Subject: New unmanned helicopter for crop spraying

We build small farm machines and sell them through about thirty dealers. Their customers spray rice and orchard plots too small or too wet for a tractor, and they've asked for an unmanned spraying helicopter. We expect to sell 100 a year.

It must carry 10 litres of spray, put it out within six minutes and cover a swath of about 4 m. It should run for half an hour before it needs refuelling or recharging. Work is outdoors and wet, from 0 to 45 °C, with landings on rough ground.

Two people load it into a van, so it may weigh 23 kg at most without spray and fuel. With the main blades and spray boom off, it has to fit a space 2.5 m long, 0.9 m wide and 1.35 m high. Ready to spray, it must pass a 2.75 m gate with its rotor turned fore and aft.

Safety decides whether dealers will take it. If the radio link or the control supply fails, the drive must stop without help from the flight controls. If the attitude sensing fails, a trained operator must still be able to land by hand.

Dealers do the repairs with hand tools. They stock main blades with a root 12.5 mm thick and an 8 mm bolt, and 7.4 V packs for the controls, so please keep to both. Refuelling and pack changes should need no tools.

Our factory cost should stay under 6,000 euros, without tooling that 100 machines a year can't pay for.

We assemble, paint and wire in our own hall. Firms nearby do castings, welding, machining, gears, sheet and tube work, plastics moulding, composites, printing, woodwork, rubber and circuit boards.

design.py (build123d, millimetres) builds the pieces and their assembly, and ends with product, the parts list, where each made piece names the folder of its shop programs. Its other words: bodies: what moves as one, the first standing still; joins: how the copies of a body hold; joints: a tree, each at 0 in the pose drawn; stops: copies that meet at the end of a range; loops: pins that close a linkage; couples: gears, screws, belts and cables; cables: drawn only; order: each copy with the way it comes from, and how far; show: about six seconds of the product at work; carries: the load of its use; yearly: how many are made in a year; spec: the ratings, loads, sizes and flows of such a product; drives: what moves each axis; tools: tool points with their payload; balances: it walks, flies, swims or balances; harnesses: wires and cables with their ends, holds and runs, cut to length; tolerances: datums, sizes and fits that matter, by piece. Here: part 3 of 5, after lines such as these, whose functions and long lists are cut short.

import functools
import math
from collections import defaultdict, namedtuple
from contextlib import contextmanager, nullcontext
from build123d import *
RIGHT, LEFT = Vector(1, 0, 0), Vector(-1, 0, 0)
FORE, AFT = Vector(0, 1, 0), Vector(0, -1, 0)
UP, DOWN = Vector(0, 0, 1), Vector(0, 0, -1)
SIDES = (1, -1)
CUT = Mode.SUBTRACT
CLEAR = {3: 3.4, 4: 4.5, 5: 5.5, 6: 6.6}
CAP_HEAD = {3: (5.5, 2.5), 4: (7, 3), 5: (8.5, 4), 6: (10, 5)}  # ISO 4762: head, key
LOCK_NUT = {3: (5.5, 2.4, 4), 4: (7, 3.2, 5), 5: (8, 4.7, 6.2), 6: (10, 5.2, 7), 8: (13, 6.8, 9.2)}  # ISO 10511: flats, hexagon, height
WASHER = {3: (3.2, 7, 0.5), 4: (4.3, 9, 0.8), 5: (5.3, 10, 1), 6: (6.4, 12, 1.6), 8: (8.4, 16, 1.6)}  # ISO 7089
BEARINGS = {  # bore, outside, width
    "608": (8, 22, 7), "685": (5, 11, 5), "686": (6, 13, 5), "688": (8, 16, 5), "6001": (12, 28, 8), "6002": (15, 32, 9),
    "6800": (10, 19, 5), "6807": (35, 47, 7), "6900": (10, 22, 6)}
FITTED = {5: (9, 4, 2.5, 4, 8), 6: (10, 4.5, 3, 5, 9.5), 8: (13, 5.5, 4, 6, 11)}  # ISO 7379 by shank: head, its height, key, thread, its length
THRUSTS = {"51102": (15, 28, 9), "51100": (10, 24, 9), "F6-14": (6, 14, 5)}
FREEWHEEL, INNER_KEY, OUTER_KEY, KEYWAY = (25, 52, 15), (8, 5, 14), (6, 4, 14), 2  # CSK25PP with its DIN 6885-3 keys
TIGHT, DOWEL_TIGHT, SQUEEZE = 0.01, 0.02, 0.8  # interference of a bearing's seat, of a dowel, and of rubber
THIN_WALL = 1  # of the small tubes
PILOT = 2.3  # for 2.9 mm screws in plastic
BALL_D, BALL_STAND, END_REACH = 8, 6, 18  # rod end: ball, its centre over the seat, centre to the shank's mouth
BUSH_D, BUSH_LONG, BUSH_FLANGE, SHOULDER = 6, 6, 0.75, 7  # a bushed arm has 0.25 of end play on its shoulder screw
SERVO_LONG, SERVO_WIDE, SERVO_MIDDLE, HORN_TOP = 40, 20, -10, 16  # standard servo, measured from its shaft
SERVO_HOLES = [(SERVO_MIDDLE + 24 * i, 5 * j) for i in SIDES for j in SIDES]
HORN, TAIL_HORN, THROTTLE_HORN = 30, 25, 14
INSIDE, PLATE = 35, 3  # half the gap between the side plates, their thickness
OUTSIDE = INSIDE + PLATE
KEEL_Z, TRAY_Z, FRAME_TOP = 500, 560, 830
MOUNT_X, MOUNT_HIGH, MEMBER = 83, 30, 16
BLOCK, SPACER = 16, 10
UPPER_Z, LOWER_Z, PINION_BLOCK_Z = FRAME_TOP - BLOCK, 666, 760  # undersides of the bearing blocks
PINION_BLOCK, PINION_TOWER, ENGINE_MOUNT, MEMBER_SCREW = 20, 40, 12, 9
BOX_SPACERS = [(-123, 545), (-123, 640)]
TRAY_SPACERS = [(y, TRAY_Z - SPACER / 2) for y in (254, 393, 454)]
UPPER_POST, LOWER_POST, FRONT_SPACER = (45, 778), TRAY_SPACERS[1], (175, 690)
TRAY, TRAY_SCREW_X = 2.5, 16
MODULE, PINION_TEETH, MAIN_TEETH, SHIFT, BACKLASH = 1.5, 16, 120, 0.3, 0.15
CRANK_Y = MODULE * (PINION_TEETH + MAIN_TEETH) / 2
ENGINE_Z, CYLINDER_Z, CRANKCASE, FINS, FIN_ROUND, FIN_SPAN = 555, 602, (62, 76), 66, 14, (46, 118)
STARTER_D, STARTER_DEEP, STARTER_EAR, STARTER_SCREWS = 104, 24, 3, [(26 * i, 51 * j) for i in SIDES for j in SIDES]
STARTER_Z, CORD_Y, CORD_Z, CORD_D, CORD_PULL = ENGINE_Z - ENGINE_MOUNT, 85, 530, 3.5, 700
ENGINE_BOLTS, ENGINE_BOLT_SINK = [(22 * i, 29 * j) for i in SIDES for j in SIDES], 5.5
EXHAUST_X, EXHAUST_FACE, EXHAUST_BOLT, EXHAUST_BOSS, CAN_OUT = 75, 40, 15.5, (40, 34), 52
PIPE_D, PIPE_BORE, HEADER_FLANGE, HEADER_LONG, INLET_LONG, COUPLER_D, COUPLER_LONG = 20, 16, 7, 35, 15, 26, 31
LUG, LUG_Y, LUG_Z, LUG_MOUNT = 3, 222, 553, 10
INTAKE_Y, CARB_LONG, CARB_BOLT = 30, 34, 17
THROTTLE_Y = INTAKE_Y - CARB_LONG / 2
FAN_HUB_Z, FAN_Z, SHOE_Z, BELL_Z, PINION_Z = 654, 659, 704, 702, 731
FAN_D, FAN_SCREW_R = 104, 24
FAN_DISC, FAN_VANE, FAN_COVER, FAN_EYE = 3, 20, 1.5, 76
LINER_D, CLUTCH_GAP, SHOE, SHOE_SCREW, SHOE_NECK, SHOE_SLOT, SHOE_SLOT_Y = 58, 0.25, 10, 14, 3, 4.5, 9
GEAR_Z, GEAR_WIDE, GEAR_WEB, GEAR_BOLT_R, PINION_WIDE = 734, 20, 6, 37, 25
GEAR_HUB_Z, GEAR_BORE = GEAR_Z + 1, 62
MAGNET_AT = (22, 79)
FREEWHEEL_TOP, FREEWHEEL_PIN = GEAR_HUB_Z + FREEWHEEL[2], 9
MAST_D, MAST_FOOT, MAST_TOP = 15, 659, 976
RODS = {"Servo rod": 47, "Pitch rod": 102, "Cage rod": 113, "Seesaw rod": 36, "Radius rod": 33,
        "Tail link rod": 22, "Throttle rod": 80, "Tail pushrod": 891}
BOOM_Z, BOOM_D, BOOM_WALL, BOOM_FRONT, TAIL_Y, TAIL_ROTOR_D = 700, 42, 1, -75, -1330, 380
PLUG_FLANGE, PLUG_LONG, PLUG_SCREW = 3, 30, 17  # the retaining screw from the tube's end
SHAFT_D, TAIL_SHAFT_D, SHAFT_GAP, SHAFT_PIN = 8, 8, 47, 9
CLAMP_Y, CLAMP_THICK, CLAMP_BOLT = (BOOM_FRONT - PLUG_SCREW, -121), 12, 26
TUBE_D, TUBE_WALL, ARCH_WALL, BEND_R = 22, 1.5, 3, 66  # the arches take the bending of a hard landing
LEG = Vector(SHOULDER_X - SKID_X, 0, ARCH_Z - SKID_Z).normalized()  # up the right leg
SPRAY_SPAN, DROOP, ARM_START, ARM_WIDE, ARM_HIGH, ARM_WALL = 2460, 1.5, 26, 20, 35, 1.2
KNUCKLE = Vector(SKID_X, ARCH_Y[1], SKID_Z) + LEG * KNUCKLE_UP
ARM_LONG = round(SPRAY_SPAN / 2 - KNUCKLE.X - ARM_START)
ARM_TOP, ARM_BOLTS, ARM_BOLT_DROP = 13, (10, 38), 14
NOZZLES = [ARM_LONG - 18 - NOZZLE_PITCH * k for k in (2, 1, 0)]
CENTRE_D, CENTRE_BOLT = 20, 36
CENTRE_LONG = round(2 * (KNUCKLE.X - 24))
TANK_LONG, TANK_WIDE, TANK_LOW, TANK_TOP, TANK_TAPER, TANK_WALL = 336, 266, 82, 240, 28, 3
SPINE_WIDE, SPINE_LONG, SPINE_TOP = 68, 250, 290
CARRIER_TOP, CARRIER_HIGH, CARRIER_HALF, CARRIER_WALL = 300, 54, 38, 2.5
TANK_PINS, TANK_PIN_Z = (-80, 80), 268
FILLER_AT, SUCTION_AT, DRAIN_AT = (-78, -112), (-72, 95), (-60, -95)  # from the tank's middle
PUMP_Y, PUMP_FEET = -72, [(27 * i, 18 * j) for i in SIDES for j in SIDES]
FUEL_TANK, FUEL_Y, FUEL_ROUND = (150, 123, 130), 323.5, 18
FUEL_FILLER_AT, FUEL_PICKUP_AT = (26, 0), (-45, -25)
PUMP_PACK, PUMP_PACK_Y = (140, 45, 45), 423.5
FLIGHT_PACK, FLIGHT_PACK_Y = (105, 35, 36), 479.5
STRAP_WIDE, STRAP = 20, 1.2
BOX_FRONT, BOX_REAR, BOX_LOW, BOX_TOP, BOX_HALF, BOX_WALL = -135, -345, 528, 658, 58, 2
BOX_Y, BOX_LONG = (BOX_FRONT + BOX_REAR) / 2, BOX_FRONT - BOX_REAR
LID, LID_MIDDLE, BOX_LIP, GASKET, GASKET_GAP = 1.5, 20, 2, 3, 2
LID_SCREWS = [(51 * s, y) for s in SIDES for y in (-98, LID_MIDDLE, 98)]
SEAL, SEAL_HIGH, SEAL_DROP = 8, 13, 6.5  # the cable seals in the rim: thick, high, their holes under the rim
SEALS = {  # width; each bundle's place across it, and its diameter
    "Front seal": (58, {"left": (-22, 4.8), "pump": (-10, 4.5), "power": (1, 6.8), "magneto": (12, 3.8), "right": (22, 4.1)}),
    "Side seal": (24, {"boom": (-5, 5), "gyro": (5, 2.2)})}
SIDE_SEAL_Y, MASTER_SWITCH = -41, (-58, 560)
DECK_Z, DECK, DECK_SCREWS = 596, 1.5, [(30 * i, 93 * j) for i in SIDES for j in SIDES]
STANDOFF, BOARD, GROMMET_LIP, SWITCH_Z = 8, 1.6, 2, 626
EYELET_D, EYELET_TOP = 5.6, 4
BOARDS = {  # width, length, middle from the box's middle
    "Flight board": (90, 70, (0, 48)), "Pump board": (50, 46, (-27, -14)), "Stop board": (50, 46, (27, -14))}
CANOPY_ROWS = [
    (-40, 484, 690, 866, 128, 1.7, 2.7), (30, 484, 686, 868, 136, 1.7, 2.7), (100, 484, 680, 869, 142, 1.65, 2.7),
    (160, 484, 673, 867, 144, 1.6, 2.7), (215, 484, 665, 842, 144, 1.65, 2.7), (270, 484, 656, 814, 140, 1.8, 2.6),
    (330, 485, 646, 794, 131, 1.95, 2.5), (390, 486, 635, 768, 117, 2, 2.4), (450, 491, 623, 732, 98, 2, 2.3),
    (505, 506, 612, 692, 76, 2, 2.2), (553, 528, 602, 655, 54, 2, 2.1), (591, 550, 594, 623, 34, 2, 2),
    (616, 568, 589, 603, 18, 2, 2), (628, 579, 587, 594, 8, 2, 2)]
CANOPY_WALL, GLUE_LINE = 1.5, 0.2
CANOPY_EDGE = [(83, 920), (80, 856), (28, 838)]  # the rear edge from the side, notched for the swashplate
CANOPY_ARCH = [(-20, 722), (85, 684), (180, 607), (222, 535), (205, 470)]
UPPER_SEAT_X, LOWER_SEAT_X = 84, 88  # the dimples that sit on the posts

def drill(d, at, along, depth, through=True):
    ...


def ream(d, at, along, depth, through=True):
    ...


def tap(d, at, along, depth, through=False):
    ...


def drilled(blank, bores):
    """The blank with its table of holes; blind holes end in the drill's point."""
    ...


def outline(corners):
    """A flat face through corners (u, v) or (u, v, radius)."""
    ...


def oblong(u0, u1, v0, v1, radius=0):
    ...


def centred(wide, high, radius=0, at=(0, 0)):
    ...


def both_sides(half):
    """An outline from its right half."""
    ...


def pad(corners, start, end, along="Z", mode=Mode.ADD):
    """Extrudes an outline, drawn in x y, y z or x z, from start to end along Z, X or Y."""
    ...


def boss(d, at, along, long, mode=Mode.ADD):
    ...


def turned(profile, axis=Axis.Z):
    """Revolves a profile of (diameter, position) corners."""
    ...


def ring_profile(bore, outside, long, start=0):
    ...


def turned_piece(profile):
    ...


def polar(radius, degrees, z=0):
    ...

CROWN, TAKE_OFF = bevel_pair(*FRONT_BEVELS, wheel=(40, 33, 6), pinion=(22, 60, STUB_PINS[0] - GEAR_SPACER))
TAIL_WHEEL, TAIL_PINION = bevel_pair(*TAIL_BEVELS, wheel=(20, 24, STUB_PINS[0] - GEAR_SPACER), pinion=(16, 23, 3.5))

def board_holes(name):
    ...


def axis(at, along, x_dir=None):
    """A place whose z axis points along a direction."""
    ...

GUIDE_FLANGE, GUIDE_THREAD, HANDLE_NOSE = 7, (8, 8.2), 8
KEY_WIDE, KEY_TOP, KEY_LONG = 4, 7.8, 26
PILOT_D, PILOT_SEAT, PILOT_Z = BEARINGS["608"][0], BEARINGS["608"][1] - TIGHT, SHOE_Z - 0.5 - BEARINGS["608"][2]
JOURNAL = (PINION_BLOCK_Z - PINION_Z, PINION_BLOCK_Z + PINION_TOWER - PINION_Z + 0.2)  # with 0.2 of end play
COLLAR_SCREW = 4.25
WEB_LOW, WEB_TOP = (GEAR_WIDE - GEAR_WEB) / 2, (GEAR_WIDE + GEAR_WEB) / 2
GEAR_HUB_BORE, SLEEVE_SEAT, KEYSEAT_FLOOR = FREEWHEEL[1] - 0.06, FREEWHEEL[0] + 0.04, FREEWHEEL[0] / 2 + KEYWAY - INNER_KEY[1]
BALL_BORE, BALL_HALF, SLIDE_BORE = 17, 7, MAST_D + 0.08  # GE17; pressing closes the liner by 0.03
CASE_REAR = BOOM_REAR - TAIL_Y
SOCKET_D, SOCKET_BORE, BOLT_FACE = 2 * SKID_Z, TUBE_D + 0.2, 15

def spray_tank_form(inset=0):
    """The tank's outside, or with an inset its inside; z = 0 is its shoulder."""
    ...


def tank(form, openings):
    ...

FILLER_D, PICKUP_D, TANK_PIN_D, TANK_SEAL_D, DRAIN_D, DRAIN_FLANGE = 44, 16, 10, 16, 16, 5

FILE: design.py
@functools.cache
def make_spray_tank():
    pins = [drill(TANK_SEAL_D, (SPINE_WIDE / 2, y, TANK_PIN_Z - TANK_TOP), LEFT, SPINE_WIDE) for y in TANK_PINS]
    return tank(spray_tank_form, [drill(FILLER_D, (*FILLER_AT, 0), DOWN, TANK_WALL), drill(PICKUP_D, (*SUCTION_AT, 0), DOWN, TANK_WALL), *pins,
                                  drill(DRAIN_D + 4, (*DRAIN_AT, TANK_LOW - TANK_TOP), UP, TANK_WALL)])


def fuel_tank_form(inset=0):
    with BuildPart() as form:
        with Locations((0, 0, -FUEL_TANK[2] / 2)):
            Box(*(size - 2 * inset for size in FUEL_TANK))
        fillet(form.edges(), FUEL_ROUND - inset)
    return form.part


@functools.cache
def make_fuel_tank():
    return tank(fuel_tank_form, [drill(FILLER_D, (*FUEL_FILLER_AT, 0), DOWN, TANK_WALL), drill(PICKUP_D, (*FUEL_PICKUP_AT, 0), DOWN, TANK_WALL)])


TANK_PIN_END = CARRIER_HALF - CARRIER_WALL
TANK_PIN_PROFILE = [(0, -TANK_PIN_END), (9, -TANK_PIN_END), (TANK_PIN_D, 1 - TANK_PIN_END), (TANK_PIN_D, TANK_PIN_END - 1), (9, TANK_PIN_END), (0, TANK_PIN_END)]


@functools.cache
def make_tank_pin():
    """Passes through two rubber seals in the tank's spine, above the liquid"""
    return drilled(turned_piece(TANK_PIN_PROFILE), [tap(4, (0, 0, s * TANK_PIN_END), DOWN * s, 12) for s in SIDES])


ARM_SECTION = both_sides([(ARM_WIDE / 2 - ARM_WALL, -ARM_WALL), (ARM_WIDE / 2 - ARM_WALL, -ARM_HIGH), (ARM_WIDE / 2, -ARM_HIGH), (ARM_WIDE / 2, 0)])
ARM_PLACE = Rot(Y=DROOP) * Pos(ARM_START, 0, ARM_TOP)  # from its knuckle


@functools.cache
def make_boom_knuckle():
    """Sits on a front leg, takes the centre tube in a fork and the spray arm on a tongue."""
    tongue = ARM_WIDE - 2 * ARM_WALL
    with BuildPart() as knuckle:
        boss(SOCKET_D, LEG * -28, LEG, 54)
        pad(oblong(-46, 8, -12, 14, 5), -BOLT_FACE, BOLT_FACE, "Y")
        with Locations(ARM_PLACE * Pos(12, 0, -ARM_WALL - 14)):
            Box(72, tongue, 28)
        boss(SOCKET_BORE, LEG * -40, LEG, 80, CUT)
        pad(oblong(-CENTRE_D / 2, CENTRE_D / 2, -40, CENTRE_D / 2, CENTRE_D / 2), -50, -22, "X", CUT)
    holes = [drill(CLEAR[4], (x, -BOLT_FACE, 0), FORE, 2 * BOLT_FACE) for x in (0, -CENTRE_BOLT)]
    holes += [drill(CLEAR[4], (ARM_PLACE * Pos(x, -tongue / 2, -ARM_BOLT_DROP)).position, FORE, tongue) for x in ARM_BOLTS]
    return drilled(knuckle.part, holes)


@functools.cache
def make_centre_tube():
    tube = turned_piece(ring_profile(CENTRE_D - 2 * THIN_WALL, CENTRE_D, CENTRE_LONG, -CENTRE_LONG / 2))
    tee = [drill(CLEAR[4], (CENTRE_D / 2, 0, 0), LEFT, 3), drill(8, (-CENTRE_D / 2, 0, 0), RIGHT, 3)]  # the screw's head passes the rear wall
    return drilled(tube, [*tee, *(drill(CLEAR[4], (CENTRE_D / 2, 0, s * (KNUCKLE.X - CENTRE_BOLT)), LEFT, CENTRE_D) for s in SIDES)])


@functools.cache
def make_spray_arm():
    """A channel, open below, that hides hose and nozzle bodies; its tip is mitred."""
    with BuildPart() as arm:
        pad(ARM_SECTION, 0, ARM_LONG, "X")
        pad([(ARM_LONG, 0), (ARM_LONG - ARM_HIGH, -ARM_HIGH), (ARM_LONG, -ARM_HIGH)], -ARM_WIDE / 2, ARM_WIDE / 2, "Y", CUT)
    bolts = [drill(CLEAR[4], (x, -ARM_WIDE / 2, -ARM_BOLT_DROP), FORE, ARM_WIDE) for x in ARM_BOLTS]
    return drilled(arm.part, bolts + [drill(CLEAR[4], (x, 0, 0), DOWN, ARM_WALL) for x in NOZZLES])


# ================================================================ avionics
def box_form(inset):
    """The box from its middle at the rim."""
    end, low = BOX_LONG / 2 - inset, BOX_LOW - BOX_TOP + inset
    with BuildPart() as form:
        pad([(end, inset), (-end, inset), (-end, -76 + 0.4 * inset), (-50 + 0.4 * inset, low), (end, low)], inset - BOX_HALF, BOX_HALF - inset, "X")
        fillet(form.edges().filter_by_position(Axis.Z, -200, -1), 8 - inset)
    return form.part


RIM = centred(2 * (BOX_HALF + BOX_LIP), BOX_LONG + 2 * BOX_LIP, 8 + BOX_LIP)
SEAL_PLACES = {"Front seal": axis((0, BOX_LONG / 2 - BOX_WALL + SEAL, 0), AFT, RIGHT),  # from the rim: z into the box, y up
               "Side seal": axis((BOX_WALL - BOX_HALF - SEAL, SIDE_SEAL_Y, 0), RIGHT, FORE)}


@functools.cache
def make_avionics_box():
    """Shut by a gasket and two cable seals; the hole in its floor drains it and lets the barometer breathe."""
    outer, inner, ledge = box_form(0), box_form(BOX_WALL), DECK_Z - GROMMET_LIP - BOX_TOP
    with BuildPart() as box:
        add(outer)
        pad(RIM, -3, 0)
        add(inner, mode=CUT)
        boss(18, (0, -BOX_LONG / 2, SWITCH_Z - BOX_TOP), FORE, 3)
        for x, y in LID_SCREWS:
            pad(centred(10, 10.6, 4, (x + math.copysign(0.5, x), y)), -15, 0)
            boss(7, (x, y, 0), UP, GASKET_GAP)
        for x, y in DECK_SCREWS:
            pad(centred(12, 17, 2, (x, math.copysign(abs(y) + 2.5, y))), ledge - 10, ledge)
        for s in SIDES:
            for y, z in BOX_SPACERS:
                pad(oblong(BOX_LONG / 2 - 1, y - BOX_Y + 8, z - BOX_TOP - 9, z - BOX_TOP + 9, 1), s * OUTSIDE, s * (OUTSIDE + 4), "X")
        for name, (wide, _) in SEALS.items():
            for more, mode in ((3, Mode.ADD), (0, CUT)):
                extrude(SEAL_PLACES[name] * outline(seal_outline(wide, more)), SEAL, dir=Plane(SEAL_PLACES[name]).z_dir, mode=mode)
    holes = [drill(PILOT, (x, y, GASKET_GAP), DOWN, 13, through=False) for x, y in LID_SCREWS] + [drill(PILOT, (x, y, ledge), DOWN, 10) for x, y in DECK_SCREWS]
    holes += [drill(CLEAR[4], (s * OUTSIDE, y - BOX_Y, z - BOX_TOP), RIGHT * s, 4) for s in SIDES for y, z in BOX_SPACERS]
    drain = drill(4, (0, 0, BOX_LOW - BOX_TOP), UP, BOX_WALL)
    return drilled(box.part, [*holes, drain, drill(6.2, (0, -BOX_LONG / 2, SWITCH_Z - BOX_TOP), FORE, 3)])


def seal_outline(wide, more=0):
    return both_sides([(wide / 2 + more, -SEAL_HIGH - more, 3 + more), (wide / 2 + more, 0)])


def cable_seal(name):
    """Rubber that is squeezed into the rim; each bundle is pressed into its hole through a slit"""
    wide, bundles = SEALS[name]
    with BuildPart() as seal:
        pad(seal_outline(wide, SQUEEZE), 0, SEAL)
        for x, d in bundles.values():
            boss(d, (x, -SEAL_DROP, 0), UP, SEAL, CUT)
            pad(oblong(x - 0.2, x + 0.2, -SEAL_DROP, 0), 0, SEAL, mode=CUT)
    return seal.part


@functools.cache
def make_front_seal():
    return cable_seal("Front seal")


@functools.cache
def make_side_seal():
    return cable_seal("Side seal")


@functools.cache
def make_lid_gasket():
    """Closed-cell foam, which the lid squeezes by a third"""
    with BuildPart() as gasket:
        pad(RIM, 0, GASKET)
        pad(centred(2 * (BOX_HALF - BOX_WALL), BOX_LONG - 2 * BOX_WALL, 8 - BOX_WALL), 0, GASKET, mode=CUT)
    return gasket.part


@functools.cache
def make_box_lid():
    with BuildPart() as lid:
        pad(RIM, 0, LID)
    return drilled(lid.part, [drill(3.2, (x, y, 0), UP, LID) for x, y in LID_SCREWS])


STANDOFFS = [(x + middle[0], y + middle[1]) for name, (_, _, middle) in BOARDS.items() for x, y in board_holes(name)]


@functools.cache
def make_avionics_deck():
    with BuildPart() as deck:
        pad(both_sides([(41, -101, 3), (41, -89, 3), (54, -89, 3), (54, 89, 3), (41, 89, 3), (41, 101, 3)]), 0, DECK)
        for s in SIDES:  # it passes the lid's middle bosses
            pad(centred(20, 13, 4, (s * 56, LID_MIDDLE)), 0, DECK, mode=CUT)
    holes = [drill(8, (x, y, 0), UP, DECK) for x, y in DECK_SCREWS] + [ream(4.2, (x, y, 0), UP, DECK) for x, y in STANDOFFS]
    return drilled(deck.part, holes)


def bare_board(name):
    with BuildPart() as board:
        pad(centred(*BOARDS[name][:2]), 0, BOARD)
    return drilled(board.part, [drill(3.2, (x, y, 0), UP, BOARD) for x, y in board_holes(name)])


@functools.cache
def make_flight_board():
    return bare_board("Flight board")


@functools.cache
def make_pump_board():
    return bare_board("Pump board")


@functools.cache
def make_stop_board():
    return bare_board("Stop board")


# ================================================================ canopy
def canopy_point(row, angle):
    """A point of the right half's section: 0 degrees at the keel, 90 on the chine, 180 at the crown."""
    y, keel, chine, crown, half, over, under = row
    high, power = (keel - chine, under) if angle < 90 else (crown - chine, over)
    out, rise = abs(math.sin(math.radians(angle))), abs(math.cos(math.radians(angle)))
    reach = (out ** power + rise ** power) ** (-1 / power)
    draft = 1 - 0.05 * reach * out
    return Vector(half * reach * out, y, chine + high * reach * rise * draft - KEEL_Z)


@functools.cache
def canopy_form(inset):
    """The right half as a solid, with the dimples for the posts; with the wall as inset it is the forming tool."""
    grid = [[canopy_point(row, angle) for angle in range(0, 181, 10)] for row in CANOPY_ROWS]
    sections = []
    for i, row in enumerate(grid):
        points = []
        for k, point in enumerate(row):
            along = grid[min(i + 1, len(grid) - 1)][k] - grid[max(i - 1, 0)][k]
            around = row[k + 1] - row[k - 1] if 0 < k < len(row) - 1 else RIGHT * (-1 if k else 1)
            normal = along.cross(around).normalized()
            flat = Vector(normal.X, 0, normal.Z)
            points.append(point - flat * (inset / flat.length ** 2))
        sections.append(Wire([Edge.make_spline(points, parameters=list(range(len(points)))), Edge.make_line(points[-1], points[0])]))
    with BuildPart() as form:
        add(Solid.make_loft(sections))
        if inset:
            pad(centred(100, 400), CANOPY_ROWS[-1][0] - inset, CANOPY_ROWS[-1][0] + 1, "Y", CUT)
        for (y, z), x in ((UPPER_POST, UPPER_SEAT_X), (LOWER_POST, LOWER_SEAT_X)):
            floor = Plane((x + CANOPY_WALL - inset, y, z - KEEL_Z), z_dir=RIGHT)
            add(Solid.make_cone(9 + 0.7 * inset, 27 + 0.7 * inset, 50, floor), mode=CUT)
            fillet(form.edges(Select.LAST).filter_by(GeomType.BSPLINE), 4 - inset)
    return form.part


def canopy_opening():
    """What is routed away behind the rear edge and under the arch, seen from the side."""
    with BuildSketch() as opening:
        with BuildLine():
            arch = Spline(*((y, z - KEEL_Z) for y, z in CANOPY_ARCH))
            edge = [(y, z - KEEL_Z) for y, z in CANOPY_EDGE]
            Polyline(arch @ 1, arch @ 1 + (arch % 1) * 50, (-100, -80), (-100, edge[0][1]), *edge, arch @ 0)
        make_face()
        fillet(opening.vertices().sort_by_distance(edge[1])[0], 11)
    return opening.face()


CANOPY_HOLES = [drill(8, (x + CANOPY_WALL, y, z - KEEL_Z), LEFT, CANOPY_WALL) for (y, z), x in ((UPPER_POST, UPPER_SEAT_X), (LOWER_POST, LOWER_SEAT_X))]


@functools.cache
def make_right_canopy():
    outer, inner, opening = canopy_form(0), canopy_form(CANOPY_WALL), canopy_opening()
    with BuildPart() as shell:
        add(outer)
        add(inner, mode=CUT)
        pad(opening, -1, 160, "X", CUT)
        split(bisect_by=Plane.YZ.offset(GLUE_LINE / 2))
    return drilled(shell.part, CANOPY_HOLES)


@functools.cache
def make_left_canopy():
    return mirror(make_right_canopy(), Plane.YZ)


# ================================================================ standard parts
def hex_socket(flats, top, deep):
    pad([tuple(polar(flats / math.sqrt(3), a))[:2] for a in range(0, 360, 60)], top - deep, top, mode=CUT)


@functools.cache
def make_cap_screw(d, long):
    head, key = CAP_HEAD[d]
    with BuildPart() as screw:
        turned([(0, -long), (0.78 * d, -long), (d, 0.12 * d - long), (d, 0), (head, 0), (head, 0.9 * d), (0.9 * head, d), (0, d)])
        hex_socket(key, d, 0.55 * d)
    return screw.part


@functools.cache
def make_tapping_screw():
    with BuildPart() as screw:
        turned([(0, -13), (0.6, -13), (2.9, -10.7), (2.9, 0), (5.5, 0), (5.5, 1.4), (3.6, 2.4), (0, 2.4)])
        for size in ((3, 0.7), (0.7, 3)):
            pad(centred(*size), 1.1, 2.4, mode=CUT)
    return screw.part


@functools.cache
def make_shoulder_screw():
    with BuildPart() as screw:
        turned([(0, -4.5), (3, -4.5), (3, 0), (4, 0), (4, SHOULDER), (7, SHOULDER), (7, SHOULDER + 2), (0, SHOULDER + 2)])
        hex_socket(2, SHOULDER + 2, 1.5)
    return screw.part


@functools.cache
def make_fitted_bolt(d, long):
    head, high, key, size, threaded = FITTED[d]
    tip = -long - threaded
    with BuildPart() as screw:
        turned([(0, tip), (0.78 * size, tip), (size, tip + 0.5), (size, -long), (d, -long), (d, 0), (head, 0), (head, high - 0.5), (head - 1, high), (0, high)])
        hex_socket(key, high, 0.6 * high)
    return screw.part


@functools.cache
def make_retaining_screw():
    with BuildPart() as screw:
        turned([(0, -6), (2.3, -6), (3, -5.6), (3, 0), (5.7, 0), (5.7, 0.25), (5.2, 0.66), (2.3, 1.65), (0, 1.65)])
        hex_socket(2, 1.65, 1.1)
    return screw.part


@functools.cache
def make_set_screw():
    with BuildPart() as screw:
        turned([(0, -5), (3.1, -5), (4, -4.5), (4, 0), (0, 0)])
        hex_socket(2, 0, 1.95)
    return screw.part


@functools.cache
def make_lock_nut(d):
    flats, hexagon, high = LOCK_NUT[d]
    with BuildPart() as nut:
        with BuildSketch():
            RegularPolygon(flats / 2, 6, major_radius=False)
        extrude(amount=hexagon)
        turned([(0, hexagon), (0.94 * flats, hexagon), (0.8 * flats, high), (0, high)])
        Hole(d / 2)
    return nut.part


@functools.cache
def make_washer(d):
    return turned_piece(ring_profile(*WASHER[d]))


@functools.cache
def make_dowel(d, long):
    return turned_piece([(0, 0), (0.8 * d, 0), (d, 0.1 * d), (d, long - 0.1 * d), (0.8 * d, long), (0, long)])


def make_spring_pin(d, long):
    return make_dowel(d + 0.04, long)  # drawn solid, nearly as it sits in its hole

@functools.cache
def make_snap_ring(inside, outside, wide):
    with BuildPart() as ring:
        turned(ring_profile(inside, outside, wide))
        pad(oblong(0, 20, -1.5, 1.5), 0, wide, mode=CUT)
    return ring.part


@functools.cache
def make_key(wide, high, long):
    with BuildPart() as key:
        pad(oblong(-wide / 2, wide / 2, 0, long, wide / 2), 0, high, "X")
    return key.part


@functools.cache
def make_bearing(size, ring):
    bore, outside, wide = BEARINGS[size]
    race = bore + 0.32 * (outside - bore)
    return turned_piece(ring_profile(bore, race, wide) if ring == "inner" else ring_profile(race + 0.1, outside, wide))


@functools.cache
def make_thrust(size, ring):
    """The housing washer stands on z = 0; the shaft washer, with the cage, lies on it."""
    bore, outside, high = THRUSTS[size]
    if ring == "housing":
        return turned_piece(ring_profile(bore + 0.4, outside, high / 3))
    return turned_piece(ring_profile(bore, outside - 0.3, high * 2 / 3, high / 3))


@functools.cache
def make_swash_ball():
    with BuildPart() as ball:
        Sphere(12.5)
        Box(30, 30, 2 * BALL_HALF, mode=Mode.INTERSECT)
        Hole(BALL_BORE / 2)
    return ball.part


@functools.cache
def make_swash_ball_race():
    with BuildPart() as race:
        Cylinder(15, 10)
        Sphere(12.53, mode=CUT)
    return race.part


@functools.cache
def make_standoff():
    return turned_piece(ring_profile(3, 4.2, STANDOFF))


@functools.cache
def make_magnet():
    return turned_piece(ring_profile(0, 6, 3))


@functools.cache
def make_freewheel():
    bore, outside, wide = FREEWHEEL
    with BuildPart() as freewheel:
        turned(ring_profile(*FREEWHEEL))
        pad(oblong(0, bore / 2 + KEYWAY + 0.1, -INNER_KEY[0] / 2, INNER_KEY[0] / 2), 0, wide, mode=CUT)
        pad(oblong(outside / 2 - KEYWAY, outside, -OUTER_KEY[0] / 2, OUTER_KEY[0] / 2), 0, wide, mode=CUT)
    return freewheel.part


def stock_bevel(gear, bore, pin, rim=0):
    toe, heel = gear.corner(gear.toe, -1.4), gear.corner(1, -1.4)
    with BuildPart() as wheel:
        turned([(bore, toe[1]), toe, gear.corner(gear.toe, 1), gear.corner(1, 1), heel, *[(heel[0], heel[1] + rim)] * bool(rim),
                (gear.hub, heel[1] + rim), (gear.hub, gear.back), (bore, gear.back)])
        gear.cut_gaps()
    return drilled(wheel.part, [drill(pin, (gear.hub / 2, 0, gear.pin_z), LEFT, gear.hub)])


FRONT_FACE, REAR_FACE = -BOOM_FRONT - PLUG_FLANGE, CASE_REAR - PLUG_FLANGE  # the plugs' faces from the gears' apexes


@functools.cache
def make_crown_wheel():
    return stock_bevel(CROWN, MAST_D, 4, rim=4)


@functools.cache
def make_take_off_pinion():
    return stock_bevel(TAKE_OFF, SHAFT_D, 3)


@functools.cache
def make_tail_bevel_wheel():
    return stock_bevel(TAIL_WHEEL, SHAFT_D, 3, rim=1.5)


@functools.cache
def make_tail_bevel_pinion():
    return stock_bevel(TAIL_PINION, TAIL_SHAFT_D, 3)


@functools.cache
def make_rod_end():
    with BuildPart() as end:
        Cylinder(5.75, 3)
        turned([(0, 4.5), (2.8, 4.5), (5.5, 8), (5.5, END_REACH), (0, END_REACH)], Axis.X)
        boss(3, (7.5, 0, 0), RIGHT, END_REACH, CUT)
        Sphere(BALL_D / 2 + 0.03, mode=CUT)
    return end.part


BALL_TOP = BALL_STAND + 4.5


@functools.cache
def make_rod_end_ball():
    with BuildPart() as ball:
        turned([(0, 0), (5.6, 0), (4.4, 1.5), (4.4, BALL_TOP), (0, BALL_TOP)])
        with Locations((0, 0, BALL_STAND)):
            Sphere(BALL_D / 2)
        Hole(1.525)
    return ball.part


@functools.cache
def make_guide_ball():
    with BuildPart() as ball:
        Sphere(BALL_D / 2)
        Hole(2.025)
    return ball.part


def make_pitch_ball():
    return make_rod_end_ball()


@functools.cache
def make_rubber_mount():
    return turned_piece([(0, -10), (6, -10), (6, 0), (25, 0), (25, 3), (19, 11), (19, MOUNT_HIGH - 11), (25, MOUNT_HIGH - 3),
                         (25, MOUNT_HIGH), (6, MOUNT_HIGH), (6, MOUNT_HIGH - 10), (0, MOUNT_HIGH - 10)])


@functools.cache
def make_silencer_mount():
    return turned_piece([(0, -10), (4, -10), (4, 0), (12, 0), (12, LUG_MOUNT), (4, LUG_MOUNT), (4, LUG_MOUNT - 6.5), (0, LUG_MOUNT - 6.5)])


@functools.cache
def make_exhaust_coupler():
    return turned_piece(ring_profile(PIPE_D - 0.08, COUPLER_D, COUPLER_LONG))


BAND = 10


@functools.cache
def make_band_clamp(d, wide):
    """A spring band with the ears by which pliers open it."""
    with BuildPart() as clamp:
        turned(ring_profile(d, d + 1.6, wide))
        for s in SIDES:
            pad(centred(0.3 * d + 2, 0.8, 0, (0.6 * d + 1, s * 0.2 * d)), 0.2 * wide, 0.8 * wide)
        Hole(d / 2)
    return clamp.part


@functools.cache
def make_thumb_screw():
    with BuildPart() as knob:
        turned([(0, -12), (3.1, -12), (4, -11.5), (4, 0), (9, 0), (9, 11), (16, 12), (16, 19), (14, 20), (0, 20)])
        with PolarLocations(9, 10):
            Hole(1.6)
    return knob.part


@functools.cache
def make_grommet():
    top, bore = CANOPY_WALL + GROMMET_LIP, EYELET_D - SQUEEZE  # it keeps its eyelet
    return turned_piece([(bore, -GROMMET_LIP), (9, -GROMMET_LIP), (10.5, 0), (8, 0), (8, CANOPY_WALL), (11, CANOPY_WALL), (11, top), (bore, top)])


@functools.cache
def make_grommet_eyelet():
    """The screw tightens on it, and squeezes the grommet's lips by 12%."""
    return turned_piece([(4.2, -GROMMET_LIP), (EYELET_D, -GROMMET_LIP), (EYELET_D, EYELET_TOP - 1), (11, EYELET_TOP - 1), (11, EYELET_TOP), (4.2, EYELET_TOP)])


@functools.cache
def make_tank_seal():
    bore, lip = TANK_PIN_D - SQUEEZE, TANK_PIN_END - SPINE_WIDE / 2
    return turned_piece([(bore, -6), (15, -6), (18, -TANK_WALL), (TANK_SEAL_D, -TANK_WALL), (TANK_SEAL_D, 0), (21, 0), (21, lip), (bore, lip)])


@functools.cache
def make_skid_plug():
    bore = TUBE_D - 2 * TUBE_WALL + 0.08  # its ribs are drawn smooth, as they sit
    return turned_piece([(15, -12), (bore, -12), (bore, 0), (TUBE_D, 0), (TUBE_D, 3), (16, 5), (0, 5), (0, 1), (15, 1)])


TIE_MOUNT = 3.5


@functools.cache
def make_tie_mount():
    with BuildPart() as mount:
        pad(centred(10, 10, 1), 0, 1)
        pad(centred(8, 6), 1, TIE_MOUNT)
        pad(centred(4, 6), 1, TIE_MOUNT - 1, mode=CUT)
    return mount.part


def strap(size, radius):
    _, long, high = size
    with BuildPart() as band:
        for more, mode in ((STRAP, Mode.ADD), (0, CUT)):
            pad(both_sides([(long / 2 + more, -TRAY - more, more), (long / 2 + more, high + more, radius + more)]), -STRAP_WIDE / 2, STRAP_WIDE / 2, "X", mode)
    return band.part


@functools.cache
def make_tank_strap():
    return strap(FUEL_TANK, FUEL_ROUND)


@functools.cache
def make_pump_battery_strap():
    return strap(PUMP_PACK, 3)


@functools.cache
def make_flight_battery_strap():
    return strap(FLIGHT_PACK, 3)


# ================================================================ bought units
BORE_Z, INTAKE_OUT = CYLINDER_Z - ENGINE_Z, INTAKE_Y - CRANK_Y
HUB_SEAT, MAGNETO_LEAD = FAN_HUB_Z - ENGINE_Z, (12, -38, 12)
CRANK_THREAD, CUP_D, CUP_DEEP = (HUB_SEAT + 25, HUB_SEAT + 39), 42, 20
CORD_OUT, CORD_WAY = polar(STARTER_D / 2 + 3, 164, CORD_Z - STARTER_Z), polar(1, 216)


@functools.cache
def make_engine():
    """A flat twin on its mounting face, with the crank upright"""
    with BuildPart() as engine:
        pad(centred(*CRANKCASE, 8), 0, 90)
        boss(40, (0, 0, 90), UP, 5)
        boss(46, (-FIN_SPAN[1], 0, BORE_Z), RIGHT, 2 * FIN_SPAN[1])
        boss(28, (0, INTAKE_OUT, BORE_Z), FORE, 40)
        pad(centred(26, 46, 10, (0, BORE_Z)), INTAKE_OUT, INTAKE_OUT + 8, "Y")
        for s in SIDES:
            with BuildSketch(*(Plane.YZ.offset(s * x) for x in range(FIN_SPAN[0] + 1, FIN_SPAN[1], 7))):
                add(outline(centred(FINS, FINS, FIN_ROUND, (0, BORE_Z))))
            extrude(amount=1, both=True)
            boss(17, (s * FIN_SPAN[1], 0, BORE_Z), RIGHT * s, 22)
            pad(centred(*EXHAUST_BOSS, 6, (s * EXHAUST_X, BORE_Z)), 0, EXHAUST_FACE, "Y")
    holes = [drill(12.1, (0, 0, 95), DOWN, 95), drill(16, (0, INTAKE_OUT, BORE_Z), FORE, 45)]
    holes += [drill(16, (s * EXHAUST_X, EXHAUST_FACE, BORE_Z), AFT, 40) for s in SIDES]
    return drilled(engine.part, holes + ENGINE_TAPS)


ENGINE_TAPS = [*(tap(5, (x, y, 0), UP, 11) for x, y in ENGINE_BOLTS),
               *(tap(4, (0, INTAKE_OUT, BORE_Z + s * CARB_BOLT), FORE, 8, through=True) for s in SIDES),
               *(tap(4, (s * EXHAUST_X + k * EXHAUST_BOLT, EXHAUST_FACE, BORE_Z), AFT, 11) for s in SIDES for k in SIDES)]


@functools.cache
def make_crankshaft():
    """With the notched cup on its lower end that the starter's pawls catch."""
    start, end = CRANK_THREAD
    with BuildPart() as crank:
        turned([(0, -6), (CUP_D - 3, -6), (CUP_D - 3, -CUP_DEEP), (CUP_D, -CUP_DEEP), (CUP_D, -4), (12, -4), (12, 95.1), (18, 95.1), (18, HUB_SEAT),
                (11.98, HUB_SEAT), (11.98, start), (8, start), (8, end), (0, end)])
        for size in ((CUP_D, 8), (8, CUP_D)):
            pad(centred(*size), -CUP_DEEP, 5 - CUP_DEEP, mode=CUT)
        pad(oblong(0, KEY_TOP - 0.3, -1.98, 1.98), HUB_SEAT + 3, start - 3)
    return crank.part


@functools.cache
def make_recoil_starter():
    """Its cord runs on a drum of 42 mm radius, so that 200 N give 8.4 N m; the pawls lie folded in their hub."""
    x, y = STARTER_SCREWS[0]
    with BuildPart() as starter:
        turned([(0, -STARTER_DEEP), (STARTER_D - 6, -STARTER_DEEP), (STARTER_D, 3 - STARTER_DEEP), (STARTER_D, 0), (0, 0)])
        pad(centred(2 * x + 10, 2 * y + 10, 5), -STARTER_EAR, 0)
        boss(CUP_D + 4, (0, 0, 0), DOWN, CUP_DEEP - ENGINE_MOUNT + 1.5, CUT)
        boss(CUP_D - 7, (0, 0, -10), UP, 12)
        boss(9, CORD_OUT, -CORD_WAY, 16)
    return drilled(starter.part, [drill(CLEAR[4], (x, y, 0), DOWN, STARTER_EAR) for x, y in STARTER_SCREWS])


@functools.cache
def make_starter_handle():
    with BuildPart() as handle:
        boss(18, (-34, 0, 32), RIGHT, 68)
        fillet(handle.edges().filter_by(GeomType.CIRCLE), 5)
        turned([(0, -4), (HANDLE_NOSE, -4), (HANDLE_NOSE, 0), (12, 0), (14, 32), (0, 32)])
    return handle.part


FUEL_INLET, BARB_D, BARB, CLIP_WIDE = Vector(-22, 0, -17), 4, 3, 4


def barb(mouth, out, long):
    """A barbed spigot for 6 x 3 fuel hose."""
    boss(BARB_D, mouth, -out, long)
    add(Solid.make_cone(BARB_D / 2, BARB_D / 2 + 0.4, BARB, Plane(mouth, z_dir=-out)))


def push_in(mouth, out, long):
    """A push-in port with a toothed collet and an O-ring, for 8 mm tube to ISO 14743, 10 bar."""
    for d, start, end in ((11, 0, 1.5), (9.5, 0, 3), (13, 3, long)):
        boss(d, Vector(mouth) - out * start, -out, end - start)


@functools.cache
def make_carburettor():
    end = CARB_LONG / 2
    with BuildPart() as carb:
        pad(centred(26, 24, 3), 6 - end, end, "Y")
        pad(centred(26, 46, 10), end - 5, end, "Y")
        boss(22, (0, 0, 0), AFT, end + 8)
        pad(oblong(-13, -5, -6, 6, 1), -21, -10)
        barb(FUEL_INLET, LEFT, 10)
    return drilled(carb.part, [drill(16, (0, end, 0), AFT, CARB_LONG + 8), drill(5.1, (13, 0, 0), LEFT, 26),
                               *(drill(CLEAR[4], (0, end, s * CARB_BOLT), AFT, 5) for s in SIDES)])


LEVER_X = -20
LEVER_TAP = [tap(3, (LEVER_X, 0, THROTTLE_HORN), RIGHT, 4, through=True)]


@functools.cache
def make_throttle_spindle():
    with BuildPart() as spindle:
        turned([(0, LEVER_X), (8, LEVER_X), (8, -13.1), (5, -13.1), (5, 13.1), (8, 13.1), (8, 15), (0, 15)], Axis.X)
        pad(oblong(-4.5, 4.5, -5, THROTTLE_HORN + 4, 4), LEVER_X, LEVER_X + 4, "X")
        Cylinder(7.7, 1, rotation=(45, 0, 0))
    return drilled(spindle.part, LEVER_TAP)


@functools.cache
def make_air_filter():
    return turned_piece([(22 - SQUEEZE, 0), (28, 0), (28, 8), (35, 9), (32, 40), (0, 40), (0, 37), (22 - SQUEEZE, 37)])


@functools.cache
def make_servo():
    with BuildPart() as case:
        pad(centred(SERVO_LONG, SERVO_WIDE, 1.5, (SERVO_MIDDLE, 0)), -27, 10)
        pad(centred(54, SERVO_WIDE - 1, 2, (SERVO_MIDDLE, 0)), 0, 2.5)
        boss(13, (0, 0, 10), UP, 1.5)
    return drilled(case.part, [drill(6, (0, 0, 12), DOWN, 10), *(drill(3.4, (u, v, 0), UP, 2.5) for u, v in SERVO_HOLES)])


def horn_tap(long):
    return [tap(3, (long, 0, HORN_TOP), DOWN, 4, through=True)]


SPLINE_D, SPLINE_TOP = 5.92, HORN_TOP - 1.5
SPLINE_TAP = [tap(3, (0, 0, SPLINE_TOP), DOWN, 6)]


@functools.cache
def make_servo_output():
    return drilled(turned_piece(ring_profile(0, SPLINE_D, SPLINE_TOP - 2.1, 2.1)), SPLINE_TAP)


@functools.cache
def make_servo_horn(long):
    with BuildPart() as horn:
        pad([(-6, -6, 5), (long + 4, -3.5, 3), (long + 4, 3.5, 3), (-6, 6, 5)], HORN_TOP - 4, HORN_TOP)
        boss(SPLINE_D, (0, 0, SPLINE_TOP), DOWN, 4, CUT)
        Hole(1.6)
    return drilled(horn.part, horn_tap(long))


@functools.cache
def make_speed_sensor():
    return turned_piece(ring_profile(0, 5, SENSOR_LONG))


@functools.cache
def make_filler_neck():
    return turned_piece([(38, -TANK_WALL), (FILLER_D, -TANK_WALL), (FILLER_D, 0), (58, 0), (58, 3), (48, 3), (48, 15), (38, 15)])


@functools.cache
def make_filler_cap():
    with BuildPart() as cap:
        turned([(48, 4), (66, 4), (66, 17), (60, 20), (1.5, 20), (1.5, 15), (48, 15)])
        with PolarLocations(35, 12):
            Hole(4)
    return cap.part


@functools.cache
def make_drain_bush():
    """Flush with the tank's floor"""
    return turned_piece([(DRAIN_D, -TANK_WALL), (DRAIN_D + 4, -TANK_WALL), (DRAIN_D + 4, 0), (32, 0), (30, DRAIN_FLANGE), (DRAIN_D, DRAIN_FLANGE)])


@functools.cache
def make_drain_plug():
    with BuildPart() as stopper:
        turned([(0, -7.5), (DRAIN_D, -7.5), (DRAIN_D, 0), (34, 0), (34, 4), (0, 4)])
        with PolarLocations(19, 10):
            Hole(3.5)
    return stopper.part


PICKUP_MOUTH = Vector(24, 0, 10)


def pickup(deep, hose, port):
    with BuildPart() as fitting:
        turned([(0, -deep), (14, -deep), (14, 24 - deep), (hose + 2, 26 - deep), (hose + 2, -TANK_WALL), (PICKUP_D, -TANK_WALL), (PICKUP_D, 0),
                (23, 0), (23, 3), (14, 3), (14, 17), (0, 17)])
        port(PICKUP_MOUTH, RIGHT, PICKUP_MOUTH.X)
    return drilled(fitting.part, [drill(hose - 1.5, PICKUP_MOUTH, LEFT, PICKUP_MOUTH.X), drill(hose - 1, (0, 0, -deep), UP, deep + 13)])


@functools.cache
def make_suction_strainer():
    return pickup(TANK_TOP - TANK_LOW - TANK_WALL - 3, 6, push_in)


@functools.cache
def make_fuel_pickup():
    return pickup(FUEL_TANK[2] - TANK_WALL - 3, 4, barb)


PUMP_IN, PUMP_OUT, PUMP_LEAD = Vector(-38, 28, 20), Vector(-10, 62, 12), Vector(-8, -48, 30)


@functools.cache
def make_spray_pump():
    with BuildPart() as pump:
        pad(centred(66, 48, 5), 0, 3)
        pad(centred(24, 30), 3, 10)
        boss(38, (0, -48, 24), FORE, 60)
        pad(centred(44, 44, 8, (0, 24)), 10, 46, "Y")
        push_in(PUMP_IN, LEFT, 17)
        push_in(PUMP_OUT, FORE, 17)
        boss(36, (0, 22, 22), FORE, 14, CUT)
    return drilled(pump.part, [drill(4.5, PUMP_IN, RIGHT, 24), drill(4.5, PUMP_OUT, AFT, 28), *(drill(CLEAR[4], (x, y, 0), UP, 3) for x, y in PUMP_FEET)])


TEE_OUT, TEE_ARM = 24, 22
TEE_TAP = [tap(4, (0, 0, 0), FORE, 12)]


@functools.cache
def make_hose_tee():
    with BuildPart() as tee:
        pad(oblong(-8, 8, 0, TEE_OUT + 7, 3), -7, 7)
        for way in (LEFT, RIGHT, UP):
            push_in(FORE * TEE_OUT + way * TEE_ARM, way, TEE_ARM - 6)
    return drilled(tee.part, [*TEE_TAP, drill(4.6, (-TEE_ARM, TEE_OUT, 0), RIGHT, 2 * TEE_ARM), drill(4.5, (0, TEE_OUT, 0), UP, TEE_ARM)])


NOZZLE_PORT, NOZZLE_DROP = 23, 19
NOZZLE_TAP = [tap(4, (0, 0, 0), DOWN, 11)]


def nozzle(ports, low):
    with BuildPart() as body:
        pad(centred(18, 17, 2), -26, 0)
        turned([(0, -low), (8, -low), (9, 4 - low), (16, 4 - low), (16, 12 - low), (13, 13 - low), (13, -25), (0, -25)])
        for way in ports:
            push_in(DOWN * NOZZLE_DROP + way * NOZZLE_PORT, way, NOZZLE_PORT - 8)
    ways = [drill(4.5, (0, 0, -NOZZLE_DROP), way, NOZZLE_PORT) for way in ports]
    return drilled(body.part, [*NOZZLE_TAP, *ways, drill(5, (0, 0, 2 - low), UP, low - NOZZLE_DROP + 1), drill(1, (0, 0, -low), UP, 2)])


@functools.cache
def make_spray_nozzle():
    return nozzle((LEFT, RIGHT), 54)


@functools.cache
def make_end_nozzle():
    return nozzle((LEFT,), 44)


SOCKETS = {FLIGHT_PACK: ("XT30", 5.2, 10.2), PUMP_PACK: ("XT60", 8.2, 15.5)}  # neither lead fits the other pack


def battery_socket(size):
    return Vector(-size[0] / 2 + 16, 0, size[2] + 6)


@functools.cache
def make_battery(size):
    with BuildPart() as pack:
        pad(oblong(-size[1] / 2, size[1] / 2, 0, size[2], 3), -size[0] / 2, size[0] / 2, "X")
        pad(centred(*SOCKETS[size][1:], 1, (battery_socket(size).X, 0)), size[2], battery_socket(size).Z)
    return pack.part


SENSOR_LONG, SWITCH_TAGS, MASTER_TAGS = 28, 18, 27
RECEIVER, GYRO, ANTENNA_D, COMPASS_D = (26, 36, 12), (34, 34, 15), 76, 56


@functools.cache
def make_small_case(size):
    with BuildPart() as case:
        pad(centred(*size[:2], 3), 0, size[2])
        chamfer(case.edges().group_by(Axis.Z)[-1], 1)
    return case.part


@functools.cache
def make_puck(d, high):
    with BuildPart() as puck:
        with BuildSketch(Plane.XZ):
            with BuildLine():
                Polyline((d / 2, 7), (d / 2, 0), (0, 0), (0, high), (d / 8, high))
                TangentArc((d / 8, high), (d / 2, 7), tangent=(1, 0))
            make_face()
        revolve(axis=Axis.Z)
    return puck.part


@functools.cache
def make_stop_switch():
    with BuildPart() as switch:
        pad(centred(10, 0.8), -SWITCH_TAGS, -13)
        pad(centred(13, 8), -13, -3)
        turned([(0, -3), (6, -3), (6, 5), (2.7, 5), (3.3, 13.5), (0, 14.7)])
    return switch.part


@functools.cache
def make_master_switch():
    with BuildPart() as switch:
        pad(centred(26, 0.8), -MASTER_TAGS, -20)
        pad(centred(30, 19, 1), -20, 0)
        turned([(0, 0), (12, 0), (12, 11), (4, 11), (6, 27), (0, 29)])
    return switch.part


@functools.cache
def make_thin_nut(d, flats, high=2.5):
    with BuildPart() as nut:
        with BuildSketch():
            RegularPolygon(flats / 2, 6, major_radius=False)
        extrude(amount=high)
        Hole(d / 2)
    return nut.part


# ================================================================ assembly plan
# The plan is written once, in the fitter's order. It gives each copy its place, its body, its joins and its step.
AT, BODIES, TIE_MOUNTS = defaultdict(list), defaultdict(list, frame=[]), {}
JOINS, JOINTS, LOOPS, DRIVES, STEPS = [], [], [], [], [[]]


def way_of(place, local=UP):
    return (Location((0, 0, 0), place.orientation) * Pos(local)).position


def place_copy(name, place, body, joins):
    AT[name].append(place)
    copy = f"{name}-{len(AT[name])}"
    BODIES[body].append(copy)
    JOINS.extend([copy, other, how] for how, other in joins.items() if other)
    return copy


def step(copies, way, travel=80):
    STEPS[-1].append({"put": copies, **(way if isinstance(way, dict) else {"from": way.normalized(), "travel": travel})})


def put(name, place, way=None, body="frame", travel=80, **joins):
    """Fits one copy; it comes along its own z axis unless a way is given."""
    copy = place_copy(name, place, body, joins)
    step([copy], way or way_of(place), travel)
    return copy


@contextmanager
def group(name, way, travel=200):
    STEPS.append([])
    yield
    steps = STEPS.pop()
    STEPS[-1].append({"group": name, "steps": steps})
    step([f"@{name}"], way, travel)


def screw(d, long, place, body="frame", way=None):
    return put(f"Screw M{d}x{long}, thread lock", place, way, body, long + 2)


def bolt(d, long, place, grip, body="frame"):
    """A screw with a lock nut under a grip."""
    screw(d, long, place, body)
    put(f"Lock nut M{d}", place * Pos(0, 0, -grip) * FLIP * Rot(Z=90), body=body, travel=long - grip + 1)


def fitted_bolt(d, long, place, grip, body):
    """Its ground shank lies in both shear planes, and ends short of the far face so that the nut clamps."""
    size = FITTED[d][3]
    put(f"Fitted bolt {d}x{long}", place, body=body, travel=long + 13)
    under = place * Pos(0, 0, -grip) * FLIP
    put(f"Washer M{size}", under, body=body, travel=13)
    put(f"Lock nut M{size}", under * Pos(0, 0, WASHER[size][2]), body=body, travel=13)


def dowel(d, long, middle, body, into):
    return put(f"Dowel {d}x{long}", middle * Pos(0, 0, -long / 2), body=body, travel=long + 2, press=into)


def spring_pin(d, long, middle, body, into):
    return put(f"Spring pin {d}x{long}", middle * Pos(0, 0, -long / 2), body=body, travel=long + 2, press=into)


def push_fit(shaft, *rings):
    JOINS.extend([ring, shaft, "press"] for ring in rings)


def bearing(size, place, way, housing, shaft, seat_in, travel=60, held="press"):
    """Both rings of a ball bearing; housing and shaft are the bodies that carry them."""
    outer = place_copy(f"Bearing {size} outer ring", place, housing, {held: seat_in})
    inner = place_copy(f"Bearing {size} inner ring", place, shaft, {})
    step([outer, inner], way, travel)
    return inner


def thrust_bearing(size, place, housing, shaft):
    step([place_copy(f"Thrust bearing {size} housing washer", place, housing, {}),
          place_copy(f"Thrust bearing {size} shaft washer", place, shaft, {})], way_of(place))


def joint(name, kind, on, moves, place, **more):
    JOINTS.append({"name": name, "type": kind, "on": on, "moves": moves, "at": place.position, "axis": way_of(place), **more})


def ball_centre(ball_seat):
    return (ball_seat * Pos(0, 0, BALL_STAND)).position


def rod_end(ball_seat, carrier, link, toward):
    """A rod end with its ball, screwed onto a link's rod."""
    across = way_of(ball_seat)
    eye = axis(ball_centre(ball_seat), across - toward * across.dot(toward), toward)
    step([place_copy("Rod end", eye, link, {}), place_copy("Rod end ball", ball_seat, carrier, {})], -toward, 12)


def ball_screw(ball_seat, carrier):
    between_plates = {"path": [[28, 0, 0], [0, 0, 45], [80, 0, 0]]} if carrier == "front servo horn" else None
    screw(3, 16, ball_seat * Pos(0, 0, BALL_TOP), carrier, between_plates)


def ball_link(name, rod, first, second, way=None, guided=False):
    """A threaded rod with a ball end at each of two (seat, body); a guided rod is passed through its eyes before it gets its ends."""
    a, b = ball_centre(first[0]), ball_centre(second[0])
    along = (b - a).normalized()
    assert 7.5 < ((b - a).length - RODS[rod]) / 2 < 12, f"{rod} doesn't suit a link of {(b - a).length:.1f}"
    with nullcontext() if guided else group(name, way or way_of(first[0]) + way_of(second[0]), 25):
        put(rod, axis((a + b - along * RODS[rod]) / 2, along), body=name, travel=RODS[rod])
        rod_end(*first, name, along)
        rod_end(*second, name, -along)
    ball_screw(*first)
    ball_screw(*second)
    joint(name, "ball", first[1], name, axis(a, along))
    LOOPS.append({"between": [name, second[1]], "type": "ball", "at": b})


def fit_servo(name, kind, place, turn, horn=HORN, horn_turn=0, in_plastic=False):
    """A servo on its four screws; gives the seat and body of the ball on its horn."""
    output = place * Rot(Z=horn_turn)
    parts = [place_copy(f"{kind} servo", place, "frame", {}), place_copy(f"{kind} servo output", output, f"{name} horn", {})]
    step(parts, way_of(place), 30)
    for u, v in SERVO_HOLES:
        if in_plastic:
            put("Tapping screw", place * Pos(u, v, 2.5), travel=15)
        else:
            screw(3, 6, place * Pos(u, v, 2.5))
    put(f"Servo horn {horn} mm", output, body=f"{name} horn", travel=6, press=parts[1])  # on a 25-tooth spline
    screw(3, 6, output * Pos(0, 0, HORN_TOP), f"{name} horn")
    joint(name, "hinge", "frame", f"{name} horn", place * Pos(0, 0, 8), range=[-turn, turn])
    DRIVES.append({"joint": name, "by": parts, **SERVO_RATINGS[kind]})
    return output * Pos(horn, 0, HORN_TOP), f"{name} horn"


FLIP = Rot(X=180)
HALVES = (("A", Rot()), ("B", Rot(Z=180)))
# Peak is the stall torque. Hovering asks 0.25 N m of a swash servo and 0.2 of the tail servo, full tail pitch 0.38.
SERVO_RATINGS = {"Swash": {"rated": 0.9, "peak": 2.5, "speed": 333}, "Tail": {"rated": 0.4, "peak": 1.08, "speed": 750},
                 "Throttle": {"rated": 0.17, "peak": 0.49, "speed": 300}}
SPACER_TIES = {"pump low": (BOX_SPACERS[0], 2, FORE), "power low": (BOX_SPACERS[0], 13, FORE),
               **{name: (at, 0, DOWN) for name, at in zip(("tray", "tank", "nose"), TRAY_SPACERS)}}
# Collective of -3 to +12 degrees takes 20.5 degrees of the swash servos, and 7 of cyclic the rest.
SWASH_TURN, THROTTLE_TURN, TAIL_TURN = 40, 37.5, 34


def on_plate(side, y, z, out=0):
    return axis((side * (OUTSIDE + out), y, z), RIGHT * side)


def tie_mount(name, place, on):
    TIE_MOUNTS[name] = put("Tie mount", place, travel=10, glue=on), place


def side_plate(side):
    name, inward = "right" if side > 0 else "left", LEFT * side
    with group(f"{name} plate", -inward, 130):
        plate = put("Side plate", axis((INSIDE if side > 0 else -OUTSIDE, 0, KEEL_Z), RIGHT, FORE))
        tie_mount(f"{name} high", axis((side * INSIDE, -58, 772), inward, FORE), plate)
        tie_mount(f"{name} drop", axis((side * INSIDE, sum(CLAMP_Y) / 2, 742), inward, UP), plate)
        if side > 0:
            tie_mount("right low", axis((INSIDE, -40, 556), inward, FORE), plate)
        else:
            tie_mount("fuel front", axis((-OUTSIDE, 160, 700), LEFT, FORE), plate)
            tie_mount("fuel rear", axis((-OUTSIDE, 60, 700), LEFT, FORE), plate)


def plan_engine():
    crank = Pos(0, CRANK_Y, 0)
    base, carb = crank * Pos(0, 0, ENGINE_Z), Pos(0, THROTTLE_Y, CYLINDER_Z)
    with group("engine", RIGHT):
        step([place_copy("Engine", base, "frame", {}), place_copy("Crankshaft", base, "crank", {})], UP)
        put("Engine mount", base * Pos(0, 0, -ENGINE_MOUNT), DOWN)
        for x, y in ENGINE_BOLTS:
            screw(5, 16, base * Pos(x, y, ENGINE_BOLT_SINK - ENGINE_MOUNT) * FLIP)
        put("Recoil starter", crank * Pos(0, 0, STARTER_Z), DOWN)
        for x, y in STARTER_SCREWS:
            screw(4, 12, crank * Pos(x, y, STARTER_Z - STARTER_EAR) * FLIP)
        carburettor = place_copy("Carburettor", carb, "frame", {})
        step([carburettor, place_copy("Throttle spindle", carb, "throttle", {})], AFT)
        for s in SIDES:
            screw(4, 12, axis((0, INTAKE_Y - 5, CYLINDER_Z + s * CARB_BOLT), AFT))
        put("Air filter", axis((0, INTAKE_Y - CARB_LONG, CYLINDER_Z), AFT), press=carburettor)
        hub = put("Fan hub", crank * Pos(0, 0, FAN_HUB_Z), body="crank")
        put("Washer M8", crank * Pos(0, 0, FAN_HUB_Z + KEY_LONG), body="crank")
        put("Lock nut M8", crank * Pos(0, 0, FAN_HUB_Z + KEY_LONG + WASHER[8][2]), body="crank")
        bearing("608", crank * Pos(0, 0, PILOT_Z), UP, "crank", "pinion", hub)
        put("Cooling fan", crank * Pos(0, 0, FAN_Z), body="crank")
        for angle in range(45, 360, 90):
            screw(3, 8, crank * Pos(polar(FAN_SCREW_R, angle, FAN_Z + FAN_DISC)), "crank")
        put("Clutch shoe", crank * Pos(0, 0, SHOE_Z), body="crank")
        for s in SIDES:
            screw(4, 20, crank * Pos(s * SHOE_SCREW, 0, SHOE_Z + SHOE), "crank")
        with group("clutch bell", UP):
            block = put("Pinion block", crank * Pos(0, 0, PINION_BLOCK_Z))
            lower = bearing("6001", crank * Pos(0, 0, PINION_BLOCK_Z), DOWN, "frame", "pinion", block)
            pinion = put("Pinion", crank * Pos(0, 0, PINION_Z) * Rot(Z=180 / PINION_TEETH), DOWN, "pinion")  # a sleeve through the empty upper seat backs the ring
            upper = bearing("6900", crank * Pos(0, 0, PINION_BLOCK_Z + PINION_TOWER - BEARINGS["6900"][2]), UP, "frame", "pinion", block)
            push_fit(pinion, lower, upper)
            end = crank * Pos(0, 0, PINION_Z + JOURNAL[1])
            put("Washer M6", end, body="pinion", travel=20)
            screw(6, 12, end * Pos(0, 0, WASHER[6][2]), "pinion")
            bell = put("Clutch bell", crank * Pos(0, 0, BELL_Z), DOWN, "pinion")
            put("Clutch liner", crank * Pos(0, 0, BELL_Z + 1), DOWN, "pinion", glue=bell)
            put("Speed sensor", Pos(*MAGNET_AT, GEAR_Z + GEAR_WIDE + 1.5))
    joint("crank", "hinge", "frame", "crank", base * Pos(0, 0, BORE_Z))
    joint("throttle", "hinge", "frame", "throttle", axis(carb.position, RIGHT))
    joint("pinion", "hinge", "frame", "pinion", crank * Pos(0, 0, PINION_BLOCK_Z))


def plan_mast():
    with group("mast", {"path": [[0, -3.5, 0], [160, 0, 0]]}):
        mast = put("Mast", Pos(0, 0, MAST_FOOT), body="rotor")
        put("Crown wheel", Pos(0, 0, BOOM_Z) * Rot(Z=-90), DOWN, "rotor")
        spring_pin(4, 40, axis((0, 0, BOOM_Z + CROWN.pin_z), FORE), "rotor", mast)
        with group("main gear", UP, 280):
            middle = Pos(0, 0, GEAR_HUB_Z)
            sleeve = put("Freewheel sleeve", Pos(0, 0, FREEWHEEL_TOP) * FLIP, body="rotor")
            put("Inner key", middle * Pos(KEYSEAT_FLOOR, 0, 0.5), RIGHT, "rotor", glue=sleeve)
            freewheel = put("Freewheel", middle, DOWN, "rotor", press=sleeve)
            put("Outer key", middle * Pos(FREEWHEEL[1] / 2 - KEYWAY, 0, 0.5), RIGHT, "rotor", glue=freewheel)
            put("Gear hub", middle, DOWN, "rotor", press=freewheel)
            gear = put("Main gear", Pos(0, 0, GEAR_Z), body="rotor")
            for angle in range(0, 360, 60):
                screw(4, 12, Pos(polar(GEAR_BOLT_R, angle, GEAR_Z + WEB_TOP)), "rotor")
            put("Magnet", Pos(*MAGNET_AT, GEAR_Z + GEAR_WIDE - 3), body="rotor", glue=gear)
        spring_pin(5, 30, axis((0, 0, FREEWHEEL_TOP + FREEWHEEL_PIN), RIGHT), "rotor", mast)
        for name, z, way in (("Lower block", LOWER_Z, DOWN), ("Upper block", UPPER_Z, UP)):
            with group(name.lower(), way):
                block = put(name, Pos(0, 0, z))
                ring = bearing("6002", Pos(0, 0, z + BLOCK - BEARINGS["6002"][2]), UP, "frame", "rotor", block)
            push_fit(mast, ring)
        thrust_bearing("51102", Pos(0, 0, MAST_FOOT + THRUSTS["51102"][2]) * FLIP, "frame", "rotor")
        put("Mast cap", Pos(0, 0, MAST_FOOT) * FLIP, body="rotor")
        screw(6, 16, Pos(0, 0, MAST_FOOT - 4) * FLIP, "rotor")
        put("Mast collar", Pos(0, 0, FRAME_TOP), body="rotor", travel=160)
        for angle in (0, 90):
            put("Set screw, thread lock", axis(polar(MAST_D / 2 + 5, angle, FRAME_TOP + COLLAR_SCREW), polar(1, angle)), body="rotor", travel=10)
    joint("rotor", "hinge", "frame", "rotor", Pos(0, 0, UPPER_Z))
